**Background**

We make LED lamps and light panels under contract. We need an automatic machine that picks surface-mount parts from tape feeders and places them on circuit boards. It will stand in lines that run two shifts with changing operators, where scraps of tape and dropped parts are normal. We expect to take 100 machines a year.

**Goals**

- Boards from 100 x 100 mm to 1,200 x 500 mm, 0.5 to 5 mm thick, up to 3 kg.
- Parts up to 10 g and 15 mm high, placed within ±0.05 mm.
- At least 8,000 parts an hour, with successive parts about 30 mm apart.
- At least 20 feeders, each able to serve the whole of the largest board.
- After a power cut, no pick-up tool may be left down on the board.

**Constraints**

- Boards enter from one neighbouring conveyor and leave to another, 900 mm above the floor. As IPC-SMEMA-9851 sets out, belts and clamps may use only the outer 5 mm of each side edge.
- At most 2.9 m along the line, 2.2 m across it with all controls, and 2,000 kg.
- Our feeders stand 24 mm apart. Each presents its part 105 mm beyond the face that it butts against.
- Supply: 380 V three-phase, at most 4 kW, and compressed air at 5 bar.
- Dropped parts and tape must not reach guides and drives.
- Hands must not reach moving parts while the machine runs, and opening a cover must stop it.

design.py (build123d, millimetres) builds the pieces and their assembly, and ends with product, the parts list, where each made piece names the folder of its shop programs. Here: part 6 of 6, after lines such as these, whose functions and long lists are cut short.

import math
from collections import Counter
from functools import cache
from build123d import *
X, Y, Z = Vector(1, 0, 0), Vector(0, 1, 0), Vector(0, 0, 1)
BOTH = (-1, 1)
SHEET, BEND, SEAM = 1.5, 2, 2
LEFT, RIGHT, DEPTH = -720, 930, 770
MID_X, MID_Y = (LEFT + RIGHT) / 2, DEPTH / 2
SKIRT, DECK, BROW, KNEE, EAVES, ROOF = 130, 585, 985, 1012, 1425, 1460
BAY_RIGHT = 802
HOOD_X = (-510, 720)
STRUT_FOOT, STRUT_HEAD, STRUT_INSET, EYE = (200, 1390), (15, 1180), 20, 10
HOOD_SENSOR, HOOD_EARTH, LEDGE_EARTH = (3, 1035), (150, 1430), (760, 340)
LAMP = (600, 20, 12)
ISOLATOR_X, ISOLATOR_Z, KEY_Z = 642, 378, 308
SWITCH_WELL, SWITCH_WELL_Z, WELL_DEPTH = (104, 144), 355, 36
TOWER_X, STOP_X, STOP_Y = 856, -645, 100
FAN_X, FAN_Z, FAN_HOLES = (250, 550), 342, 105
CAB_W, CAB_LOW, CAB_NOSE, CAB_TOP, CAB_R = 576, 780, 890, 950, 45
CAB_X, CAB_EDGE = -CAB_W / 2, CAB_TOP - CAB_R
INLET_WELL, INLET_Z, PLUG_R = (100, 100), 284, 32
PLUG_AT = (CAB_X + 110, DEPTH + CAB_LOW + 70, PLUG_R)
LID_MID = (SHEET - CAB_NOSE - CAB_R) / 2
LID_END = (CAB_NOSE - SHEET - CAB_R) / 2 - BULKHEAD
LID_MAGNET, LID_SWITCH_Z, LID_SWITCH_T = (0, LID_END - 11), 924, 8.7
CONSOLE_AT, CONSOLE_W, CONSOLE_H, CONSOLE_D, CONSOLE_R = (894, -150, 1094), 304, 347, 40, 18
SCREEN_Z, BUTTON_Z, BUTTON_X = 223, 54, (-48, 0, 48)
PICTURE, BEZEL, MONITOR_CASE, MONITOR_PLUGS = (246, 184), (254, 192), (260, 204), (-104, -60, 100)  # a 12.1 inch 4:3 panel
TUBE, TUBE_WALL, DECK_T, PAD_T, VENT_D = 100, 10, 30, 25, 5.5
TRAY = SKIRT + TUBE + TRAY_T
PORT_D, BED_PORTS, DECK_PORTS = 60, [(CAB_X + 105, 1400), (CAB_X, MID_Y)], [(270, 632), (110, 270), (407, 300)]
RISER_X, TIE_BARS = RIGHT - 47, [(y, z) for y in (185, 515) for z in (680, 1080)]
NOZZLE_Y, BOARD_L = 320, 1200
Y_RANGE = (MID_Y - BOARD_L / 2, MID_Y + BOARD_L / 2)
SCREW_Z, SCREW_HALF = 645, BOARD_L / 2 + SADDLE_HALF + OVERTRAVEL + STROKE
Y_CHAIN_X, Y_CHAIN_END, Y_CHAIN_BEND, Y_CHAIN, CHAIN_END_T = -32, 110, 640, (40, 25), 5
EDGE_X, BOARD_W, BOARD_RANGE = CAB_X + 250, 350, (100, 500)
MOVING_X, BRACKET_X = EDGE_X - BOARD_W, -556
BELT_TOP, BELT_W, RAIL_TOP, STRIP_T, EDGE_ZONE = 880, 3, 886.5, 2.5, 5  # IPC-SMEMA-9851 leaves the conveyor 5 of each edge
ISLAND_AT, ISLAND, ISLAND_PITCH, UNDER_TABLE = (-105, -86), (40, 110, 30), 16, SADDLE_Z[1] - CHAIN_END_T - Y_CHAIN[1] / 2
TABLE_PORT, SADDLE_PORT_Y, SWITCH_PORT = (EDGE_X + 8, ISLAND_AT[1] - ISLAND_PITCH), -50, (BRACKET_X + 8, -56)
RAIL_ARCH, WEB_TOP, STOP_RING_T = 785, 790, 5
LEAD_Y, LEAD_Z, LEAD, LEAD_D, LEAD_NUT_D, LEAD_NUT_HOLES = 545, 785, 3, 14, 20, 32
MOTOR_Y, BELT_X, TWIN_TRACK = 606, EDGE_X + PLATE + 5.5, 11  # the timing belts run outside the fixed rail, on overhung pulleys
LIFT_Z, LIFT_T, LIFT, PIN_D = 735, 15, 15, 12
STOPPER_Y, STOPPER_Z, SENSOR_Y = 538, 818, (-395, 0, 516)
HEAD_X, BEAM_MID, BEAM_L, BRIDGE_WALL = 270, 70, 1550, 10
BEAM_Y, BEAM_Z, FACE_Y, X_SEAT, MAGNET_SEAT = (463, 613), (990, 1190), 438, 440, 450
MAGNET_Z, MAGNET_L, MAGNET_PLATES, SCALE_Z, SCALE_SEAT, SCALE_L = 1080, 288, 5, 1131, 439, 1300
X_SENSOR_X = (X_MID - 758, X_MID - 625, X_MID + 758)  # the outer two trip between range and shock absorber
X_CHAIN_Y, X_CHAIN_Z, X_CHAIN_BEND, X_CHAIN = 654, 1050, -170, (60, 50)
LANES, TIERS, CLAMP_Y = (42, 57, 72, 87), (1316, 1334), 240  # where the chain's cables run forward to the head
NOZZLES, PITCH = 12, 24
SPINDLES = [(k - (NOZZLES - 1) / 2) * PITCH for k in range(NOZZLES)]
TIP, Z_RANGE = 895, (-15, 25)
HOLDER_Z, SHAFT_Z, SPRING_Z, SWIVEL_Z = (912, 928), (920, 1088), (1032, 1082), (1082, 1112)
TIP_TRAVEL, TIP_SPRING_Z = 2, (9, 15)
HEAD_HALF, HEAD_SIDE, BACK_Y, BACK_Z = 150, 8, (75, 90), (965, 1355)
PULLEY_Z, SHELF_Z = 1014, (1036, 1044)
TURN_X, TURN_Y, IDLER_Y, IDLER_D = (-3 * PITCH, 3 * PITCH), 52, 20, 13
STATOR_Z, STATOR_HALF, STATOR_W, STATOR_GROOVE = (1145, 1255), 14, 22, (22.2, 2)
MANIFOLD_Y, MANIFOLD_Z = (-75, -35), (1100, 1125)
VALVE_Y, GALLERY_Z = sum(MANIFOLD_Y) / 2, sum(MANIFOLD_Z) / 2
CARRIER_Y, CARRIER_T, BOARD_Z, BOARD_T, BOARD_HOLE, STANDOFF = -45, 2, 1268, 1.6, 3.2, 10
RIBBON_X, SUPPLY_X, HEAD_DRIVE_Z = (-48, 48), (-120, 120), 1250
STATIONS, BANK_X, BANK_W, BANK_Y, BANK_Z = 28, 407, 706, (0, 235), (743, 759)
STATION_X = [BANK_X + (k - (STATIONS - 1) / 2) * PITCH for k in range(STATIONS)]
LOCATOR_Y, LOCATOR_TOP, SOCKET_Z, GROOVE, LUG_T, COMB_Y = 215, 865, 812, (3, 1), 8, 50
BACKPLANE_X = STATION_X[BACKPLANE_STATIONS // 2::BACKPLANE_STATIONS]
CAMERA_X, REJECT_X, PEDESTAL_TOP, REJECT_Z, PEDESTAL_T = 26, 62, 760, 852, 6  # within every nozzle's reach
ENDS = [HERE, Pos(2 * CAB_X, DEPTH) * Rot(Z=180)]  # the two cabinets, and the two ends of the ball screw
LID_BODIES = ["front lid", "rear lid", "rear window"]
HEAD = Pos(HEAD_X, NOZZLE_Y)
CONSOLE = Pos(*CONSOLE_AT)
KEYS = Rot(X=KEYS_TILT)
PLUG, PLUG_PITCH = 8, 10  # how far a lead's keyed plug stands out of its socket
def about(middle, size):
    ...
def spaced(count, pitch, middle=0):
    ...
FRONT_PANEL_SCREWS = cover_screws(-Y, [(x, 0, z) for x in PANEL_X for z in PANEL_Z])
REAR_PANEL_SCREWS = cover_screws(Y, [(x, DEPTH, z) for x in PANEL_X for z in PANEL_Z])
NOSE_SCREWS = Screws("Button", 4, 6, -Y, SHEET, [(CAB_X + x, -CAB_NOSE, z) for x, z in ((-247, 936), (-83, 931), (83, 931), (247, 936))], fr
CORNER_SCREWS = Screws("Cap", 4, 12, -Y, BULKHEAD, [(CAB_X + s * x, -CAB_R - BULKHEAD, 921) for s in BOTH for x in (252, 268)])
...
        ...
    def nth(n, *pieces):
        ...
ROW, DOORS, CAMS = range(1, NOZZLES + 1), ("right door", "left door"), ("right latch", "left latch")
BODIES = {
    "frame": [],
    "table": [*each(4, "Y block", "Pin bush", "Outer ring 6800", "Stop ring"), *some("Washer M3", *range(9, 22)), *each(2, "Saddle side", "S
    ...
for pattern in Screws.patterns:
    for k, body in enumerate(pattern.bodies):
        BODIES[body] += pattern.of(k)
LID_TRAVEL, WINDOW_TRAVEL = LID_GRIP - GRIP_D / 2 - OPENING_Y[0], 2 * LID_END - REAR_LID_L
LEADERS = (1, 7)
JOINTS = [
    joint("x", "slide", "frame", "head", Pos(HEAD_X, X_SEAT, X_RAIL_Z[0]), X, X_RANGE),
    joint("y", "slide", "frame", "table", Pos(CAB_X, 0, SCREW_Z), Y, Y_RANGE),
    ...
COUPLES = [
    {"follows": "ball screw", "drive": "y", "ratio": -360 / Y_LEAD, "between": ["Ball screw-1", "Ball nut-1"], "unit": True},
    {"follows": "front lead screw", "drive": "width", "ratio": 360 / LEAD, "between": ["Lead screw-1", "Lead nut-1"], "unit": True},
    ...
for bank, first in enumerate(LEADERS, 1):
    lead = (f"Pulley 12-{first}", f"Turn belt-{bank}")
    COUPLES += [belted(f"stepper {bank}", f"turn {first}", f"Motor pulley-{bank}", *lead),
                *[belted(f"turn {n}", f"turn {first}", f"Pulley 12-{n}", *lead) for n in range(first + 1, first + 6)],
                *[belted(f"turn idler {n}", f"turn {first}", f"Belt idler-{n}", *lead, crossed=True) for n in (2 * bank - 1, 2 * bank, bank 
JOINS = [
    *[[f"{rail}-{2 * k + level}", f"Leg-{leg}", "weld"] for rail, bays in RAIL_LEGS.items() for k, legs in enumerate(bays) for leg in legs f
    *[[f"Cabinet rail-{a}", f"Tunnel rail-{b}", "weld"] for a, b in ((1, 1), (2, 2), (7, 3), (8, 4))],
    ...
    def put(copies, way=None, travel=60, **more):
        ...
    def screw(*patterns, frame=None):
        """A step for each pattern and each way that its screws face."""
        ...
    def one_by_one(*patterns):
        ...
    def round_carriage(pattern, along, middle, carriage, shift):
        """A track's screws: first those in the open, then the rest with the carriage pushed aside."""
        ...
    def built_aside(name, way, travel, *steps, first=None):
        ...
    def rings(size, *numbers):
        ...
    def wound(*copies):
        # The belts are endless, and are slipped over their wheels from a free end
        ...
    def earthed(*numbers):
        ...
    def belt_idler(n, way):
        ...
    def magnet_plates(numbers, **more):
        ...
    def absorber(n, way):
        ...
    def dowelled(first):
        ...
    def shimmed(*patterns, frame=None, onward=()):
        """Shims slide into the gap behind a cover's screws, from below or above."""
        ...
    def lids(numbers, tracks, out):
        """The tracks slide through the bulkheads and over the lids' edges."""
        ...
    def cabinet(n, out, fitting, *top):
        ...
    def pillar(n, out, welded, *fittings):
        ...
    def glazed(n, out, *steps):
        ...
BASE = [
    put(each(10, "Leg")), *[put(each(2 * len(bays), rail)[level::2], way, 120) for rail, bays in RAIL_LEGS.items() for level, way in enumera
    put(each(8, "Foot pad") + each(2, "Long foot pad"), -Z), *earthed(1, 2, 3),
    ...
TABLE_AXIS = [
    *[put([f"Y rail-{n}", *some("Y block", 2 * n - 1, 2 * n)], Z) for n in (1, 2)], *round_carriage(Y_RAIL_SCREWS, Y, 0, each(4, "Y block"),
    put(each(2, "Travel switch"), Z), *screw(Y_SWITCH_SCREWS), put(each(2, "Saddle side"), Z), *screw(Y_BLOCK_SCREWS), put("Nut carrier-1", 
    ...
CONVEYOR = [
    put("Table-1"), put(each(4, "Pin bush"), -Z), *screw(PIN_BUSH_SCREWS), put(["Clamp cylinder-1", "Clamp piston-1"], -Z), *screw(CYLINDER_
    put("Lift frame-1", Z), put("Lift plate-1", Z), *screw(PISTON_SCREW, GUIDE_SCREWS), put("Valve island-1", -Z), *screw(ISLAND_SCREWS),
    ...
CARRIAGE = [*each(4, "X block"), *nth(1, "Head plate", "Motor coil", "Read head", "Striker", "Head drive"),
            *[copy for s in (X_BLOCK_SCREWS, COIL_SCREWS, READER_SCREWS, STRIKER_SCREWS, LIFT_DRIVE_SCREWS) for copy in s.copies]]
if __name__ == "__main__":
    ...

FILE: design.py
    BRIDGE = [
        *[step for n in (1, 2) for step in built_aside(f"upright {n}", Z, 60, put(f"Upright flange-{n}"), put(f"Upright-{n}", Z), put(f"Upright flange-{n + 2}", Z))],
        *one_by_one(FOOT_BOLTS), put(each(8, "Dowel"), Z, 45),
        *built_aside("beam", Z, 60, put("Beam-1"), put("Beam face-1", -Y), put(each(2, "Beam pad"), -Z)), *screw(BEAM_BOLTS),
        *[put([f"X rail-{n}", *some("X block", 2 * n - 1, 2 * n)], -Y) for n in (1, 2)], *round_carriage(X_RAIL_SCREWS, X, HEAD_X, each(4, "X block"), -500),
        # The carriage goes on with its coil where the beam is still bare, and is rolled over the first magnets to make room for the rest
        put("Scale-1", -Y), *magnet_plates((1, 2)),
        *built_aside("carriage", -Y, 90, put("Head plate-1"), put(nth(1, "Motor coil", "Read head", "Striker"), Y), *screw(COIL_SCREWS, READER_SCREWS, STRIKER_SCREWS), put("Head drive-1", -Y), *screw(LIFT_DRIVE_SCREWS)),
        *screw(X_BLOCK_SCREWS), *magnet_plates((3, 4, 5), aside={copy: X * -520 for copy in CARRIAGE}),
        put(each(3, "Limit switch"), Z), *screw(X_SENSOR_SCREWS), put(each(2, "Stop block"), Z), *screw(*X_STOP_SCREWS), *absorber(3, X), *absorber(4, -X), put("Chain tray-1", Y), *screw(CHAIN_TRAY_SCREWS),
        put(["X chain-1", "X chain end-1"], Z), *screw(X_CHAIN_FOOT_SCREWS), put("Chain arm-1", Z), put("Cable clamp-1", X), *screw(CHAIN_ARM_SCREWS, X_CHAIN_HEAD_SCREWS, CABLE_CLAMP_SCREWS),
    ]
    PLACING_HEAD = [
        put("Spindle block-1"), put("Retainer-1", -Z), *screw(RETAINER_SCREWS[0]), put(rings(6801, *ROW), Z), put(each(NOZZLES, "Bearing spacer"), Z),
        # Each holder is pressed on at the bench, with the shaft's bare upper end on the anvil; it then passes through the lower bearing
        *[step for n in ROW for step in built_aside(f"spindle {n}", Z, 110, put(nth(n, "Spline shaft", "Spline nut")), put(f"Nozzle holder-{n}", -Z, 20))],
        put(rings(6801, *[n + NOZZLES for n in ROW]), Z, 100), put("Retainer-2", Z, 100), *screw(RETAINER_SCREWS[1]),
        put(each(NOZZLES, "Pulley 12"), Z, 100), put(each(NOZZLES, "Set screw M3"), -Y, 15), put(each(4, "Idler spacer"), Z),
        *[step for n in (1, 2, 3, 4) for step in belt_idler(n, Z)], *screw(TURN_IDLER_SCREWS),
        put(each(NOZZLES, "Return spring"), Z, 80), *[put(nth(n, "Swivel rotor", "Swivel body"), Z, 20) for n in ROW],
        *[put(nth(n, "Nozzle", "Nozzle tip", "Tip spring"), -Z, 20) for n in ROW],
        put(each(NOZZLES, "Detent ball"), path=[X * 6, Y * -30]), put(each(NOZZLES, "O-ring"), -Z, 30),
        put("Head cheek-1", -X), put("Head cheek-2", X), *dowelled(1), *screw(*SIDE_BLOCK_SCREWS),
        *built_aside("turn motors", Y, 90, put("Motor shelf-1"), *[put(nth(n, "Stepper", "Stepper shaft"), Z) for n in (1, 2)], put(each(8, "Washer M3"), -Z), *screw(TURN_MOTOR_SCREWS),
                     put(each(2, "Motor pulley"), -Z), put(some("Set screw M3", 16, 17), Y), put(each(2, "Snub spacer"), -Z), *belt_idler(5, -Z), *belt_idler(6, -Z), *screw(SNUB_SCREWS)),
        *screw(*SIDE_SHELF_SCREWS), wound(*each(2, "Turn belt")),
        *built_aside("motor bar", Z, 240, put("Motor bar-1"), put(each(NOZZLES, "Fork pin"), -Z)), *dowelled(5), *screw(*SIDE_BAR_SCREWS),
        put(each(NOZZLES, "Guide fork"), -Y), *[put(nth(n, "Lift stator", "Lift rod"), Z, 210) for n in ROW], *screw(STATOR_SCREWS),
        *built_aside("valve bank", -Y, 60, put("Manifold-1"), put(each(NOZZLES, "Ejector"), Z), *screw(VALVE_SCREWS)), *screw(*SIDE_MANIFOLD_SCREWS), put("Gallery plug-1", -X), put("Gallery fitting-1", X),
        *built_aside("head board", -Y, 40, put("Board carrier-1"), put(each(6, "Standoff"), Y), put("Head board-1", -Y), *screw(HEAD_BOARD_SCREWS)), *screw(CARRIER_SCREWS),
        put(each(2, "Nozzle guard"), -Y), *screw(GUARD_SCREWS), put("Head cover-1", -Y), *screw(HEAD_COVER_SCREWS), put("Mark camera-1", -X), *screw(MARK_CAMERA_SCREWS),
    ]
    FEEDER_BAY = [
        put("Bay shield-1", -Y, 10), *screw(SHIELD_SCREWS), put("Bay partition-1", Z), *screw(PARTITION_FOOT_SCREWS, PARTITION_BACK_SCREWS),
        put(["Pedestal-1", "Reject stand-1"], Z), *screw(PEDESTAL_SCREWS, REJECT_STAND_SCREWS), put("Part camera-1", -Y), *screw(CAMERA_SCREWS), put(some("Small dowel", 13, 14), Z), put("Reject tray-1", Z),
        put("Tape chute-1", Z), *screw(CHUTE_SCREWS),
        *built_aside("feeder stand", Z, 40, put(["Stand foot-1", *each(2, "Stand end foot")]), put(each(3, "Stand web"), Z), put(each(2, "Stand tie"), -Y)), *screw(STAND_SCREWS),
        *built_aside("feeder bank", -Y, 260, put("Feeder base-1"), put("Locating plate-1", Z), *screw(LOCATOR_SCREWS), put(each(16, "Board spacer"), Y), put(each(4, "Backplane"), Y), *screw(BACKPLANE_SCREWS),
                     put("Backplane cover-1", Y), *screw(BACKPLANE_COVER_SCREWS),
                     put(each(2, "Feeder apron"), -Z), *screw(APRON_SCREWS), put(each(3, "Latch lug"), -Y), put("Latch bar-1", -Y), *screw(LATCH_BAR_SCREWS)),
        *screw(BANK_SCREWS), put("Feeder comb-1", Z), *screw(COMB_SCREWS),
    ]
    COVERS = [
        *shimmed(FRONT_PANEL_SCREWS, REAR_PANEL_SCREWS),
        *built_aside("front panel", -Y, 120, put("Front panel-1"), put(["Switch well-1", "Weld tab-3"], Y), *earthed(6), put("Isolator switch-1", Y), put(["Isolator plate-1", "Isolator knob-1"], -Y), *screw(ISOLATOR_SCREWS),
                     put("Push button-2", -Y), put("Nut M16-4", Y)), *screw(FRONT_PANEL_SCREWS),
        *pillar(1, X, ["Arm backing-1", *each(4, "Tie bar")], put("Console arm-1", -Y), *screw(ARM_SCREWS), put("Grommet-1", -Y), *earthed(7),
                put(nth(1, "Tower base", "Green lamp", "Amber lamp", "Red lamp", "Tower cap"), Z), put("Nut M20-3", -Z)),
        *pillar(2, -X, [], put("Hood sensor-1", -X), put("Nut M12-1", path=[X * -50, Y * 120, X * 300]), *[step for n, place in enumerate(STOP_BUTTONS, 1) for step in (put(f"Stop button-{n}", place.z_axis.direction), put(f"Stop button nut-{n}", -place.z_axis.direction))]),
        *cabinet(1, -Y, "Air inlet-1", put("Cabinet rim-1"), put(some("Bulkhead", 1, 2), -Z), put(["Right rim corner-1", "Left rim corner-1"], Y), put(CORNER_SCREWS.copies, -Y),
                 *lids((2, 1), (1, 2), -Y)),
        *cabinet(2, Y, "Mains gland-1", put("Rear top-1"), put(some("Bulkhead", 3, 4), -Z), *lids((3,), (3, 4), Y)), *screw(NOSE_SCREWS),
        *built_aside("roof", Z, 40, put("Roof-1"), put(["Hinge bar-2", "Cover bar-1"], -Z), put("Work lamp-1", -Z), *screw(LAMP_SCREWS)), *screw(ROOF_SCREWS),
        *[step for n, (_, inward) in enumerate(STRUT_X, 1) for step in (put(nth(n, "Hood pivot", "Pillar pivot"), inward, 30), put(nth(n, "Gas spring tube", "Gas spring rod"), inward, 30))], *screw(*STRUT_FOOT_SCREWS),
        *glazed(1, -Y, put("Hood-1"), put(each(2, "Hood cheek"), Y, 300), put("Hinge bar-1", -Z), *earthed(8)), *glazed(2, Y, put("Rear cover-1")), *screw(REAR_TOP_SCREWS, REAR_FACE_SCREWS),
        *[put(nth(n, "Hinge pin leaf", "Hinge leaf"), Z) for n in (1, 2)], *screw(HINGE_ROOF_SCREWS, HINGE_HOOD_SCREWS),
        *[put(s.copies, path=[X * (BAY_RIGHT - 200 - s.places[0].position.X), Y * 60, Z * -280, Y * -300]) for s in STRUT_HEAD_SCREWS],
        *built_aside("rear panel", X + Y, 60, put("Rear panel-1"), put(each(2, "Fan"), -Y), *screw(FAN_SCREWS), first=Y * 35), *screw(REAR_PANEL_SCREWS),
        *built_aside("console", Z, 40, put("Console face-1"), put("Screen band-1", Y), put("Keyboard band-1", -KEYS.z_axis.direction), put("Button bezel-1", -Y), put("Button plate-1", -Y),
                     put(nth(1, "Start button", "Halt button", "Push button"), -Y), put(each(3, "Nut M16"), Y), put(["Monitor-1", "Screen-1"], Y), put("Keyboard-1", KEYS.z_axis.direction),
                     put("Console back-1", Y), put("Grommet-2", Y), *screw(KEYBOARD_SCREWS),
                     *built_aside("post", Y, 200, put("Console post-1"), put("Mouse tray-1", -Y), *screw(MOUSE_TRAY_SCREWS)), *screw(VESA_SCREWS)),
        *screw(POST_SCREWS), put(["Mouse-1", "Mains plug-1"], Z),
    ]

    # ---- Cables and hoses

    def cable(d, colour, *way):
        """Through corners, bent at four diameters or at a corner's fourth number; a name gives the body of the corners after it."""
        body, corners, through = "frame", [], []
        for item in way:
            if isinstance(item, str):
                body = item
            elif not corners or math.dist(item[:3], corners[-1][1]) > 0.1:
                corners.append((body, Vector(*item[:3]), item[3] if len(item) > 3 else 4 * d))
        headings = [(b[1] - a[1]).normalized() for a, b in zip(corners, corners[1:])]
        for (body, corner, radius), before, after in zip(corners, [headings[0], *headings], [*headings, headings[-1]]):
            tangent = radius * math.tan(math.radians(before.get_angle(after)) / 2)
            for point, heading in ((corner - before * tangent, before), (corner + after * tangent, after)):
                if not through or (point - through[-1][1]).length > 1.5:
                    through.append([body, point, heading])
        through[-1][1] = corners[-1][1]
        return {"d": d, "finish": f"{colour} rubber", "through": through}

    def socket(unit, n):
        x, y, _, _, height, _ = UNITS[unit]
        return x + n * PLUG_PITCH, y, TRAY + height

    def terminal(unit, side, along=0, copy=0):
        places, _, height = SWITCHGEAR[unit]
        return places[copy] + along, DIN_Y + side * 31, TRAY + height - 20

    def island(n):
        """The plugs on its right side, from the front."""
        return ISLAND_AT[0] + ISLAND[0] / 2 + PLUG, spaced(6, ISLAND_PITCH, ISLAND_AT[1])[n], UNDER_TABLE

    def by_saddle(off, x):
        return ["table", *[(end, SADDLE_PORT_Y + off, UNDER_TABLE) for end in (ISLAND_AT[0] - ISLAND[0] / 2 - PLUG, x)]]

    def by_table_port(n, end):
        """From the valve island up through the table, and along the fixed rail over the lift plate."""
        y, level = island(n)[1], RAIL_ARCH - 9
        return ["table", island(n), (TABLE_PORT[0], y, UNDER_TABLE), (TABLE_PORT[0], y, level), (end[0], y, level), (*end[:2], level), end]

    def over(a, b, level, lane=None):
        """From a up or down to a level, across to b, by a lane along x if there is one, and up or down again."""
        return [a, (*a[:2], level), *([] if lane is None else [(a[0], lane, level), (b[0], lane, level)]), (*b[:2], level), b]

    def shifted(place, *corners):
        return [tuple((place * Pos(*corner)).position) for corner in corners]

    def port(n, x, y):
        return DECK_PORTS[n][0] + x, DECK_PORTS[n][1] + y, DECK - DECK_T

    def riser(y):
        return RISER_X, y, DECK

    def by_x_chain(start, lane, tier, *rest):
        """From the rear port through the chain, and forward in a lane to corners on the head."""
        x, y, high = start[-1][0], spaced(4, 12, X_CHAIN_Y)[lane], TIERS[tier]
        radius = high - X_CHAIN_Z - X_CHAIN_R
        low = high - 2 * radius
        return [*start, (*start[-1][:2], 700), (x, y, 950), (x, y, low), (X_CHAIN_BEND - radius, y, low, radius), (X_CHAIN_BEND - radius, y, high, radius),
                "head", (HEAD_X + LANES[lane], y, high), *shifted(HEAD, *[(*corner, high)[:3] for corner in rest])]

    def by_y_chain(start, across, turn_y):
        """From the front port through the chain, and forward under the table."""
        x, radius = Y_CHAIN_X + across, Y_CHAIN_R - Y_CHAIN[1] / 2
        low = UNDER_TABLE - 2 * radius
        return [*start, (*start[-1][:2], low), (x, start[-1][1], low), (x, Y_CHAIN_BEND + radius, low, radius), (x, Y_CHAIN_BEND + radius, UNDER_TABLE, radius),
                "table", (x, Y_CHAIN_END, UNDER_TABLE), (x, turn_y, UNDER_TABLE)]

    def to_stepper(lane_y, y):
        return [(EDGE_X - 53, *corner) for corner in ((lane_y, UNDER_TABLE), (y, UNDER_TABLE), (y, LEAD_Z - 31))]

    def to_console(start, y, off):
        return [*start, (RISER_X, y, CONSOLE_PORT[1]), *[(CONSOLE_PORT[0] + off, v, CONSOLE_PORT[1]) for v in (y, CONSOLE_AT[1] + 20)]]

    def to_part_camera(start, n):
        x, y = spaced(3, 14, CAMERA_X)[n], start[-1][1]
        return [*start, (*start[-1][:2], DECK + 22), (x, y, DECK + 22), (x, 250, 700), (x, 250, PEDESTAL_TOP + 60), (x, NOZZLE_Y - 30 - PLUG, PEDESTAL_TOP + 60)]

    def to_lid_switch(end, y):
        return shifted(end, (CAB_X - 279, 25, 897), *[(CAB_X - x, y, z) for xs, z in (((279, 252), 897), ((242, 18), LID_SWITCH_Z - 4)) for x in xs])

    def by_beam(y, x):
        return [(RISER_X, y, BEAM_Z[1] + 5), (x, y, BEAM_Z[1] + 5)]

    def to_backplane(k, n, level):
        """Under the chute, up behind the stand, along under the feeder base and up inside the boards' cover."""
        mouth, x, z = port(2, spaced(4, 6)[k], 0), BACKPLANE_X[k] - 1.5 * PITCH, 722 if k in (1, 2) else 715
        return [*over(socket("Motion controller", n), mouth, level, mouth[1]), *[(mouth[0], *corner) for corner in ((mouth[1], DECK + 12), (222, DECK + 12), (222, z))],
                *[(x, *corner) for corner in ((222, z), (265, z), (265, BUS_Z), (BUS_Y, BUS_Z))]]

    def lug(n, out=0):
        return shifted(EARTHS[n - 1], (17, 0, 10 + out))[0]

    ISOLATOR_BACK, BOARD_FACE = WELL_DEPTH + 60, CARRIER_Y - STANDOFF - BOARD_T
    AIR_Y, AIR_Z, AIR_END = UNITS["Air unit"][1], TRAY + 110, UNITS["Air unit"][2] / 2 + 8
    BUS_Y, BUS_Z = BANK_Y[1] + 4 + BOARD_T, SOCKET_Z - 15
    MONITOR_SOCKETS = shifted(CONSOLE, *[(x, 20, SCREEN_Z - MONITOR_CASE[1] / 2 - PLUG) for x in MONITOR_PLUGS])
    LID_SWITCH_Y, SENSOR_END = about(LID_MID, 2 * LID_END - LID_SWITCH_T), HOOD_X[0] - SEAM - 45

    # Supply rails
    #   380 V three-phase, 16 A: plug, gland, isolator, breaker, filter, fused terminals
    #   Earth: terminals to base and front panel, base to each door, roof to hood; screwed panels touch the base through bare shims
    #   220 V, 4 A, always on: computer and 24 V supply
    #   220 V, 3 x 10 A, through both contactors in series: X drive, Y drive and 48 V supply
    #   48 V, 21 A: head drive (13 A peak, X chain) and stepper drive (4 A)
    #   24 V, 14 A, always on: controller, safety relay, the logic of all four drives, fans, head board, feeder backplanes, valves, sensors, lamps, both cameras and monitor
    #   Air, 5 bar: inlet, air unit, X chain to the ejectors; through the dump valve at 4 bar by the Y chain to the valve island
    # Motors and encoders; every lead ends in a keyed plug
    #   X coil (9 A peak, 4 x 1.5 mm2) and read head: X drive, by the X chain
    #   Y servo (17 A peak, 4 x 1.5 mm2) and its encoder: Y drive, by the bed's port
    #   Twelve lift motors and two turn steppers, with their encoders: head drive, one lead each
    #   Width and belt steppers, with their encoders: stepper drive, by the Y chain
    #   No axis has a holding brake: X and Y are level, and springs lift the nozzles
    # Stop buttons, hood sensor, two door sensors, three lid switches and reset button: safety relay, stop category 1
    #   At once: the controller brakes all axes (X takes 0.08 s), and the dump valve vents clamp and board stop; the nozzles keep their vacuum
    #   After 0.2 s: safe torque off at the X and Y drives, and both contactors drop
    # Inputs and outputs
    #   X limit and home switches, Y limit switches, console buttons, tower, pressure switch and the part camera's trigger: controller
    #   Board sensors, clamp switch, width home switch and both cylinders: valve island, by the Y chain to the controller
    #   Vacuum valves, blow-off valves and vacuum switches: head board, by two ribbons to the head drive, which carry its logic's 24 V
    #   Feeder backplanes (1.4 A each): controller, one cable each
    #   Data of both cameras, monitor and keyboard: computer
    CABLES = [
        # Mains
        cable(11, "black", PLUG_AT, (CAB_X, *PLUG_AT[1:]), (CAB_X, PLUG_AT[1], INLET_Z), (CAB_X, 1300, INLET_Z), (CAB_X, 1000, 445), (CAB_X, 150, 445), (500, 150, 445),
              (ISOLATOR_X - 12, 150, ISOLATOR_Z + 15), (ISOLATOR_X - 12, ISOLATOR_BACK, ISOLATOR_Z + 15)),
        cable(9, "black", (ISOLATOR_X + 12, ISOLATOR_BACK, ISOLATOR_Z - 15), (ISOLATOR_X + 12, DIN_Y - 31, ISOLATOR_Z - 15), (*terminal("Breaker", -1)[:2], ISOLATOR_Z - 15), terminal("Breaker", -1)),
        cable(9, "black", *over(terminal("Breaker", 1, 15), socket("Mains filter", -2), 335, 231)),
        cable(9, "black", *over(socket("Mains filter", 2), terminal("Terminal block", 1, 35), 335, 460)),
        cable(4, "yellow", *over(terminal("Terminal block", -1, -35), lug(2), 285, DIN_Y - 31)),
        cable(4, "yellow", terminal("Terminal block", -1, -20), (*terminal("Terminal block", -1, -20)[:2], lug(6)[2]), lug(6, 60), lug(6)),
        *[cable(4, "yellow", lug(door), lug(door, 40), (*lug(door, 40)[:2], 280), lug(base, 40), lug(base)) for door, base in ((4, 3), (5, 1))],
        cable(4, "yellow", lug(8), lug(8, 30), (lug(8, 30)[0], *lug(7, 35)[1:]), lug(7, 35), lug(7)),
        cable(8, "black", *over(terminal("Terminal block", -1, 20), terminal("Contactor", -1), 355)),
        cable(8, "black", *over(terminal("Contactor", 1), terminal("Contactor", -1, 0, 1), 337)),
        cable(7, "black", *over(terminal("Contactor", 1, 14, 1), socket("X drive", 3), 435, 470)),
        cable(7, "black", *over(terminal("Contactor", 1, 0, 1), socket("Y drive", 2), 425, 290)),
        cable(7, "black", *over(terminal("Contactor", 1, -14, 1), socket("Supply 48 V", 1), 360, 290)),
        cable(7, "black", *over(terminal("Terminal block", 1, 10), socket("Supply 24 V", 5), 315, 290)),
        cable(7, "black", *over(terminal("Terminal block", 1, -15), socket("Computer", 15), 440, 290)),
        # Low voltage and the drives' bus
        cable(5, "red", *over(socket("Supply 24 V", -5), socket("Motion controller", 8), 305, 420)),
        cable(4, "red", *over(socket("Supply 24 V", -3), terminal("Safety relay", 1, 18), 350, 290)),
        cable(5, "red", *over(socket("Supply 48 V", 4), socket("Stepper drive", 4), 315)),
        *[cable(4, "red", *over(socket("Supply 24 V", n), socket(*drive), level)) for n, drive, level in ((3, ("X drive", 2), 448), (0, ("Y drive", -3), 412), (-2, ("Stepper drive", 1), 325))],
        cable(4, "red", *over(socket("Supply 24 V", -1), (FAN_X[0], DEPTH - 15, FAN_Z + 60), 420, 470)),
        cable(4, "red", *over(socket("Supply 24 V", 4), (FAN_X[1] + 45, DEPTH - 15, FAN_Z + 60), 420)),
        cable(5, "green", *over(socket("Computer", 13), socket("Motion controller", -8), 430, 450)),
        cable(5, "green", *over(socket("Motion controller", 7), socket("Stepper drive", -4), 315, 470)),
        cable(5, "green", *over(socket("Stepper drive", 3), socket("Y drive", -2), 415)),
        cable(5, "green", *over(socket("Y drive", 1), socket("X drive", -3), 435)),
        # Safety circuit
        *[cable(2.5, "blue", *over(terminal("Safety relay", -1, 8 - 4 * n), terminal("Contactor", -1, -15, n), 340 + 10 * n, DIN_Y - 55)) for n in (0, 1)],
        cable(4, "blue", (ISOLATOR_X, WELL_DEPTH + 28, KEY_Z), (ISOLATOR_X, 110, KEY_Z), *over((ISOLATOR_X - 50, 110, KEY_Z), terminal("Safety relay", -1, -2), 345, 110)),
        cable(4, "blue", *over(terminal("Safety relay", -1, -18), (CAB_X + 28, AIR_Y, AIR_Z + 20), 420, 130)),
        cable(4, "blue", *over(terminal("Safety relay", 1, -18), socket("Motion controller", 6), 355)),
        *[cable(4, "yellow", *over(terminal("Safety relay", s, -13 * s), shifted(place, (0, 0, 186))[0], 375, lane), *shifted(place, (0, 0, 45)))
          for s, place, lane in zip((1, -1), DOOR_SWITCHES, (290, 125))],
        *[cable(4, "blue", *over(terminal("Safety relay", 1, along), socket(*drive), level)) for along, drive, level in ((12, ("X drive", -2), 455), (6, ("Y drive", 3), 465))],
        cable(4, "yellow", *over(terminal("Safety relay", 1, 0), riser(538), 400, 480), *by_beam(538, STOP_X), (STOP_X, 538, STOP_Z - 36), (STOP_X, DEPTH - STOP_Y - 15, STOP_Z - 36)),
        cable(4, "yellow", (STOP_X, DEPTH - STOP_Y - 13, STOP_Z - 24), (STOP_X, STOP_Y + 13, STOP_Z - 24)),
        cable(4, "yellow", *over(terminal("Safety relay", 1, -8), riser(503), 340, 290), *by_beam(503, -590), *[(-590, y, 1390) for y in (503, HOOD_SENSOR[0])], (-590, *HOOD_SENSOR), (SENSOR_END, *HOOD_SENSOR)),
        cable(4, "black", *over(terminal("Safety relay", -1, -8), riser(520), 350, 650), *by_beam(520, -615), *[(-615, y, z) for y, z in ((520, 1390), (25, 1390), (25, 897))], *to_lid_switch(ENDS[0], LID_SWITCH_Y[1])),
        cable(4, "black", *[(CAB_X - x, LID_SWITCH_Y[n], LID_SWITCH_Z + 3) for x, n in ((18, 0), (228, 0), (228, 1), (18, 1))]),
        cable(4, "black", *over(terminal("Safety relay", -1, -13), riser(552), 358, 660), (RISER_X, 552, 897), (RISER_X, DEPTH - 25, 897), *to_lid_switch(ENDS[1], LID_SWITCH_Y[0])),
        # Signals on the frame
        *[cable(3, "grey", *over(socket("Motion controller", 2 + n), riser(y), 365 - 5 * n, y), *by_beam(y, x), (x, BEAM_Y[0] - 1, BEAM_Z[1] + 5))
          for n, (x, y) in enumerate(zip(X_SENSOR_X, (489, 482, 475)))],
        *[cable(3, "grey", *over(socket("Motion controller", -9 * s), (CAB_X - 10 * s, MID_Y, DECK + 5), 425, 350), (CAB_X - 10 * s, switch.position.Y, DECK + 5), *shifted(switch, (0, SWITCH_TAIL, 5)))
          for s, switch in zip(BOTH, Y_SWITCHES)],
        cable(5, "grey", *over(socket("Motion controller", 0), riser(205), 345, 340), (RISER_X, 205, ROOF - 60), (TOWER_X, MID_Y, ROOF - 60), (TOWER_X, MID_Y, ROOF + 100)),
        cable(4, "white", *over(socket("Supply 24 V", 2), riser(220), 360, 300), (RISER_X, 220, LAMP_AT.position.Z - LAMP[2] / 2), *shifted(LAMP_AT, *[(x, 0, LAMP[2] / 2) for x in (RISER_X - MID_X, LAMP[0] / 2)])),
        cable(4, "grey", *over(socket("Motion controller", -7), (CAB_X - 84, AIR_Y, AIR_Z + 20), 380, 290)),
        cable(6, "black", *to_console(over(socket("Computer", 7), riser(175), 450, 175), 175, 0), MONITOR_SOCKETS[0]),
        cable(4, "red", *to_console(over(socket("Supply 24 V", -6), riser(160), 370, 270), 160, 6), (*MONITOR_SOCKETS[1][:2], CONSOLE_PORT[1]), MONITOR_SOCKETS[1]),
        cable(4, "black", *to_console(over(socket("Motion controller", -1), riser(190), 300, 290), 190, -6), *shifted(CONSOLE, (-110, 20, BUTTON_Z), (BUTTON_X[0] - 6.5, 20, BUTTON_Z))),
        *[cable(3, "black", *shifted(CONSOLE, (a + 6.5, 20, BUTTON_Z), (b - 6.5, 20, BUTTON_Z))) for a, b in zip(BUTTON_X, BUTTON_X[1:])],
        cable(3.5, "black", *shifted(CONSOLE, (MONITOR_PLUGS[2], -18, -23), (MONITOR_PLUGS[2], 20, -1)), MONITOR_SOCKETS[2]),
        cable(5, "black", *to_part_camera(over(socket("Computer", 5), port(1, 14, 14), 430, 240), 0)),
        cable(4, "black", *to_part_camera(over(socket("Motion controller", 1), port(1, 14, 4), 335), 1)),
        cable(4, "black", *to_part_camera(over(socket("Supply 24 V", -4), port(1, 14, -6), 385), 2)),
        *[cable(5, "grey", *to_backplane(k, n, level)) for k, (n, level) in enumerate(((-6, 415), (-5, 405), (-3, 395), (-2, 378)))],
        cable(10, "blue", (CAB_X, 8 - CAB_LOW, INLET_Z), (CAB_X, -400, INLET_Z), (CAB_X - AIR_END - 50, -100, AIR_Z), (CAB_X - AIR_END - 50, AIR_Y, AIR_Z), (CAB_X - AIR_END, AIR_Y, AIR_Z)),
        # Table
        cable(8, "orange", *over(socket("Y drive", 0), (BED_PORTS[0][0] - 8, BED_PORTS[0][1], SCREW_Z), 440, 570), *shifted(SERVO, (58, 0, SERVO_PLUGS[0]))),
        cable(6, "green", *over(socket("Y drive", -1), (BED_PORTS[0][0] + 8, BED_PORTS[0][1] + 8, SCREW_Z), 430, 570), *shifted(SERVO, *[(x, 0, SERVO_PLUGS[1]) for x in (113, 58)])),
        cable(5, "orange", *by_y_chain(over(socket("Stepper drive", -3), port(1, -5, -12), 370, 258), -11, 30), *to_stepper(30, MOTOR_Y)),
        cable(5, "grey", *by_y_chain(over(socket("Motion controller", -4), port(1, -5, -4), 325, 320), -4, island(5)[1]), island(5)),
        cable(6, "blue", *by_y_chain([(CAB_X + 84, AIR_Y + 23, AIR_Z), (CAB_X + 84, port(1, -5, 4)[1], AIR_Z), (*port(1, -5, 4)[:2], AIR_Z)], 4, island(4)[1]), island(4)),
        cable(5, "orange", *by_y_chain(over(socket("Stepper drive", -1), port(1, -5, 12), 315, 330), 11, -500), *to_stepper(-500, -MOTOR_Y)),
        cable(4, "blue", *by_table_port(1, (EDGE_X - 29, STOPPER_Y - 10, STOPPER_Z - 22))),
        *[cable(3, "grey", *by_table_port(n, (EDGE_X - inward, y, 800))) for n, inward, y in zip((0, 3, 2), (16.5, 16.5, 20), SENSOR_Y)],
        *[cable(d, colour, *by_saddle(off, x), (x, -26, UNDER_TABLE)) for d, colour, off, x in ((4, "blue", 0, CAB_X - 6), (3, "grey", 6, CAB_X + 6))],
        cable(3, "grey", *by_saddle(SWITCH_PORT[1] - SADDLE_PORT_Y, BRACKET_X + 6), (BRACKET_X + 6, SWITCH_PORT[1], WIDTH_SWITCH.position.Z), *shifted(WIDTH_SWITCH, (0, SWITCH_TAIL, 6))),
        # Head
        cable(5, "green", *by_x_chain(over(socket("X drive", -1), port(0, 9, -15), 460, 570), 0, 0, (LANES[0], 96), (LANES[0], 96, SCALE_Z), (22, 96, SCALE_Z))),
        cable(8, "orange", *by_x_chain(over(socket("X drive", 1), port(0, 9, -4), 445), 1, 0, (LANES[1], 96), (LANES[1], 96, MAGNET_Z + 35 + PLUG))),
        *[cable(d, colour, *by_x_chain(start, lane, 0, *[(LANES[lane], *corner) for corner in ((210,), (140, HEAD_DRIVE_Z + 30), (BACK_Y[0] + PLUG, HEAD_DRIVE_Z + 30))]))
          for d, colour, lane, start in ((8, "red", 2, over(socket("Supply 48 V", -4), port(0, 9, 6), 330, 380)), (5, "green", 3, over(socket("Motion controller", 5), port(0, 9, 17), 320)))],
        cable(5, "green", *by_x_chain(over(socket("Computer", 3), port(0, -9, -15), 450, 490), 0, 1, (LANES[0], 20), (-185, 6), (-185, 6, 1088 + PLUG))),
        cable(4, "red", *by_x_chain(over(socket("Supply 24 V", 1), port(0, -9, -4), 310, 470), 1, 1,
                                    (LANES[1], -85), (SUPPLY_X[1], -85), (SUPPLY_X[1], -85, BOARD_Z + 24), (SUPPLY_X[1], BOARD_FACE, BOARD_Z + 24))),
        cable(8, "blue", *by_x_chain([(CAB_X + AIR_END, AIR_Y, AIR_Z), (150, AIR_Y, AIR_Z), (150, port(0, -9, 8)[1], AIR_Z), (*port(0, -9, 8)[:2], AIR_Z)], 2, 1,
                                     (LANES[2], VALVE_Y), (HEAD_HALF + 16, VALVE_Y), (HEAD_HALF + 16, VALVE_Y, GALLERY_Z + 22))),
        cable(3, "red", "head", *shifted(HEAD, *[(x, y, BOARD_Z + 24) for x, y in ((SUPPLY_X[0], BOARD_FACE), (SUPPLY_X[0], -80), (-185, -80), (-185, -6))], (-185, -6, 1088 + PLUG))),
        *[cable(2, "grey", "head", *shifted(HEAD, *over((0.8 * x, 52, HEAD_DRIVE_Z + 48 + PLUG), (x, -72, BOARD_Z + 24), 1325), (x, BOARD_FACE, BOARD_Z + 24))) for x in RIBBON_X],
        *[cable(5, "black", "head", *shifted(HEAD, (x + 26, TURN_Y, HEAD_DRIVE_Z - 48 - PLUG), (x + 26, TURN_Y, SHELF_Z[1] + 56))) for x in TURN_X],
        *[cable(3, "black", "head", *shifted(HEAD, *over((0.8 * x, 62, HEAD_DRIVE_Z + 48 + PLUG), (x, 8, STATOR_Z[1] + 18 + PLUG), 1318))) for x in SPINDLES],
        *[cable(2, "black", "head", *shifted(HEAD, (x, BOARD_FACE, BOARD_Z - 21), (x, -77, BOARD_Z - 21), (x, -77, 1142), (x, VALVE_Y - 11, 1142))) for x in SPINDLES],
        *[cable(4, "white", "head", *shifted(HEAD, (x, VALVE_Y, MANIFOLD_Z[1] + 56), (x, VALVE_Y, 1215)), f"mover {n}", *shifted(HEAD, (x, -22, 1215), (x, -22, SWIVEL_Z[1]))) for n, x in zip(ROW, SPINDLES)],
    ]

    def nozzles(depth, *numbers):
        return {f"z {n}": depth for n in numbers or ROW}

    UP, PICK, PLACE = Z_RANGE[1], Z_RANGE[0], RAIL_TOP + 1 - TIP
    # One nozzle goes down at a time, so that each part gets its own correction of place and angle
    PLACING = [step for n, x in zip(ROW, SPINDLES) for step in (
        {"move": {**nozzles(UP), "x": EDGE_X - 70 - 80 * (n % 3) - HEAD_X - x, "y": 70 * n, f"turn {LEADERS[n > 6]}": 90 * (n % 3 - 1)}, "seconds": 0.3},
        {"move": nozzles(PLACE, n), "seconds": 0.15})]
    product = {
        "name": "SMT pick and place machine",
        "yearly": 100,
        "pieces": PIECES,
        "bodies": BODIES,
        "joins": JOINS,
        "joints": JOINTS,
        "couples": COUPLES,
        "loops": [*[{"between": [f"spindle {n}", f"mover {n}"], "at": place.position, "axis": Z} for n, place in zip(ROW, spindles(SWIVEL_Z[0] + 12))],
                  {"between": ["sliding roller", "moving rail"], "at": DRIVE_ROLLERS[1].position, "axis": X},
                  *[{"between": [f"gas spring rod {n}", "hood"], "at": (x, *STRUT_HEAD), "axis": X} for n, (x, _) in enumerate(STRUT_X, 1)]],
        "followers": [{"joint": f"blade {n}", "between": [f"Clamp blade-{n}", "Lift plate-1"], "toward": -1} for n in (1, 2)],
        "stops": [*[stop for n, lid in enumerate(LID_BODIES[:2], 1) for stop in (
            {"joint": lid, "at": 0, "between": nth(n, "Lid", "Bulkhead")}, {"joint": lid, "at": LID_TRAVEL, "between": [f"Lid handle-{n}", "Cabinet rim-1"]},
            {"joint": DOORS[n - 1], "at": 0, "between": [f"Door-{n}", f"Weld tab-{n + 3}"]}, {"joint": "hood", "at": 0, "between": nth(n, "Hood cheek", "Hood buffer")})],
                  *[{"joint": "rear window", "at": end, "between": ["Rear window-1", f"Bulkhead-{n}"]} for end, n in ((0, 3), (WINDOW_TRAVEL, 4))],
                  *[{"joint": f"tip {n}", "at": end, "between": nth(n, "Nozzle tip", "Nozzle")} for n in ROW for end in (0, TIP_TRAVEL)]],
        "springs": [*[{"copy": f"Return spring-{n}", "from": [f"sleeve {n}", low.position], "to": [f"spindle {n}", high.position]} for n, low, high in zip(ROW, *map(spindles, SPRING_Z))],
                    *[{"copy": f"Tip spring-{n}", "from": [f"tip {n}", low.position], "to": [f"spindle {n}", high.position]} for n, low, high in zip(ROW, *[spindles(TIP + z) for z in TIP_SPRING_Z])]],
        "slings": [["Front way cover-1", "frame", "table"], ["Rear way cover-1", "frame", "table"]],
        "drives": [
            {"joint": "x", "by": ["Magnet plate-3", "Motor coil-1"], "rated": 200, "peak": 600, "speed": 2000},  # all five magnet plates are the stator
            {"joint": "y", "by": ["Servo-1", "Servo shaft-1"], "rated": 540, "peak": 1600, "speed": 1000},
            *[{"joint": f"z {n}", "by": nth(n, "Lift stator", "Lift rod"), "rated": 9, "peak": 27, "speed": 1000} for n in ROW],
            *[{"joint": f"turn {first}", "by": nth(n, "Stepper", "Stepper shaft"), "rated": 0.3, "peak": 0.65, "speed": 1800} for n, first in enumerate(LEADERS, 1)],
            {"joint": "width", "by": nth(3, "Stepper", "Stepper shaft"), "rated": 200, "peak": 400, "speed": 10},
            {"joint": "belts", "by": nth(4, "Stepper", "Stepper shaft"), "rated": 0.4, "peak": 0.65, "speed": 1500},
            {"joint": "clamp", "by": ["Clamp cylinder-1", "Clamp piston-1"], "rated": 470, "peak": 600, "speed": 50},
            {"joint": "board stop", "by": ["Stop cylinder-1", "Stop pin-1"], "rated": 27, "peak": 35, "speed": 150},
        ],
        "tools": [*[{"on": f"Nozzle tip-{n}", "at": place.position, "payload_kg": 0.01} for n, place in zip(ROW, spindles(TIP))],
                  {"on": "Lift plate-1", "at": [CAB_X, 0, BELT_TOP], "payload_kg": 3}],  # the board lies on the blades and pins that this plate lifts
        "cables": CABLES,
        "tolerances": {"together": [["Head cheek", piece] for piece in ("Head plate", "Spindle block", "Motor bar")]},
        "order": [*BASE, *TABLE_AXIS, *built_aside("conveyor", Z, 200, *CONVEYOR),                   put(TABLE_SCREWS.of(0), path=[Z * 50, X * -30, Z * 150]),  # in under the moving rail's strip, which is run aside for the key
                  *screw(TABLE_SCREWS, frame=1), *screw(Y_CHAIN_HEAD_SCREWS), *FEEDER_BAY,
                  *BRIDGE, *built_aside("placing head", -Y, 200, *PLACING_HEAD), *dowelled(9), *screw(*SIDE_BACK_SCREWS), *COVERS],
        "show": [
            {"move": {"y": Y_RANGE[0], "belts": 720, "board stop": LIFT, "width": -50, **nozzles(UP)}, "seconds": 0.8},  # the board comes in
            {"move": {"clamp": LIFT, "board stop": 0, "y": 0, "x": STATION_X[-1] - SPINDLES[-1] - HEAD_X}, "seconds": 0.6},
            {"move": nozzles(PICK), "seconds": 0.3}, {"move": nozzles(UP), "seconds": 0.3},  # all twelve pick
            {"move": {"x": -470, "y": 200, "turn 1": 180, "turn 7": -180}, "seconds": 0.8},  # over the camera to the board
            *PLACING, {"move": nozzles(UP), "seconds": 0.15},
            {"move": {"x": 0, "y": Y_RANGE[1], "clamp": 0, "belts": 1440}, "seconds": 0.8},  # the board leaves at the rear
        ],
        "spec": {"grams": 1_700_000, "size": [None, 2550, None], "volts": 380, "watts": 4000},
    }
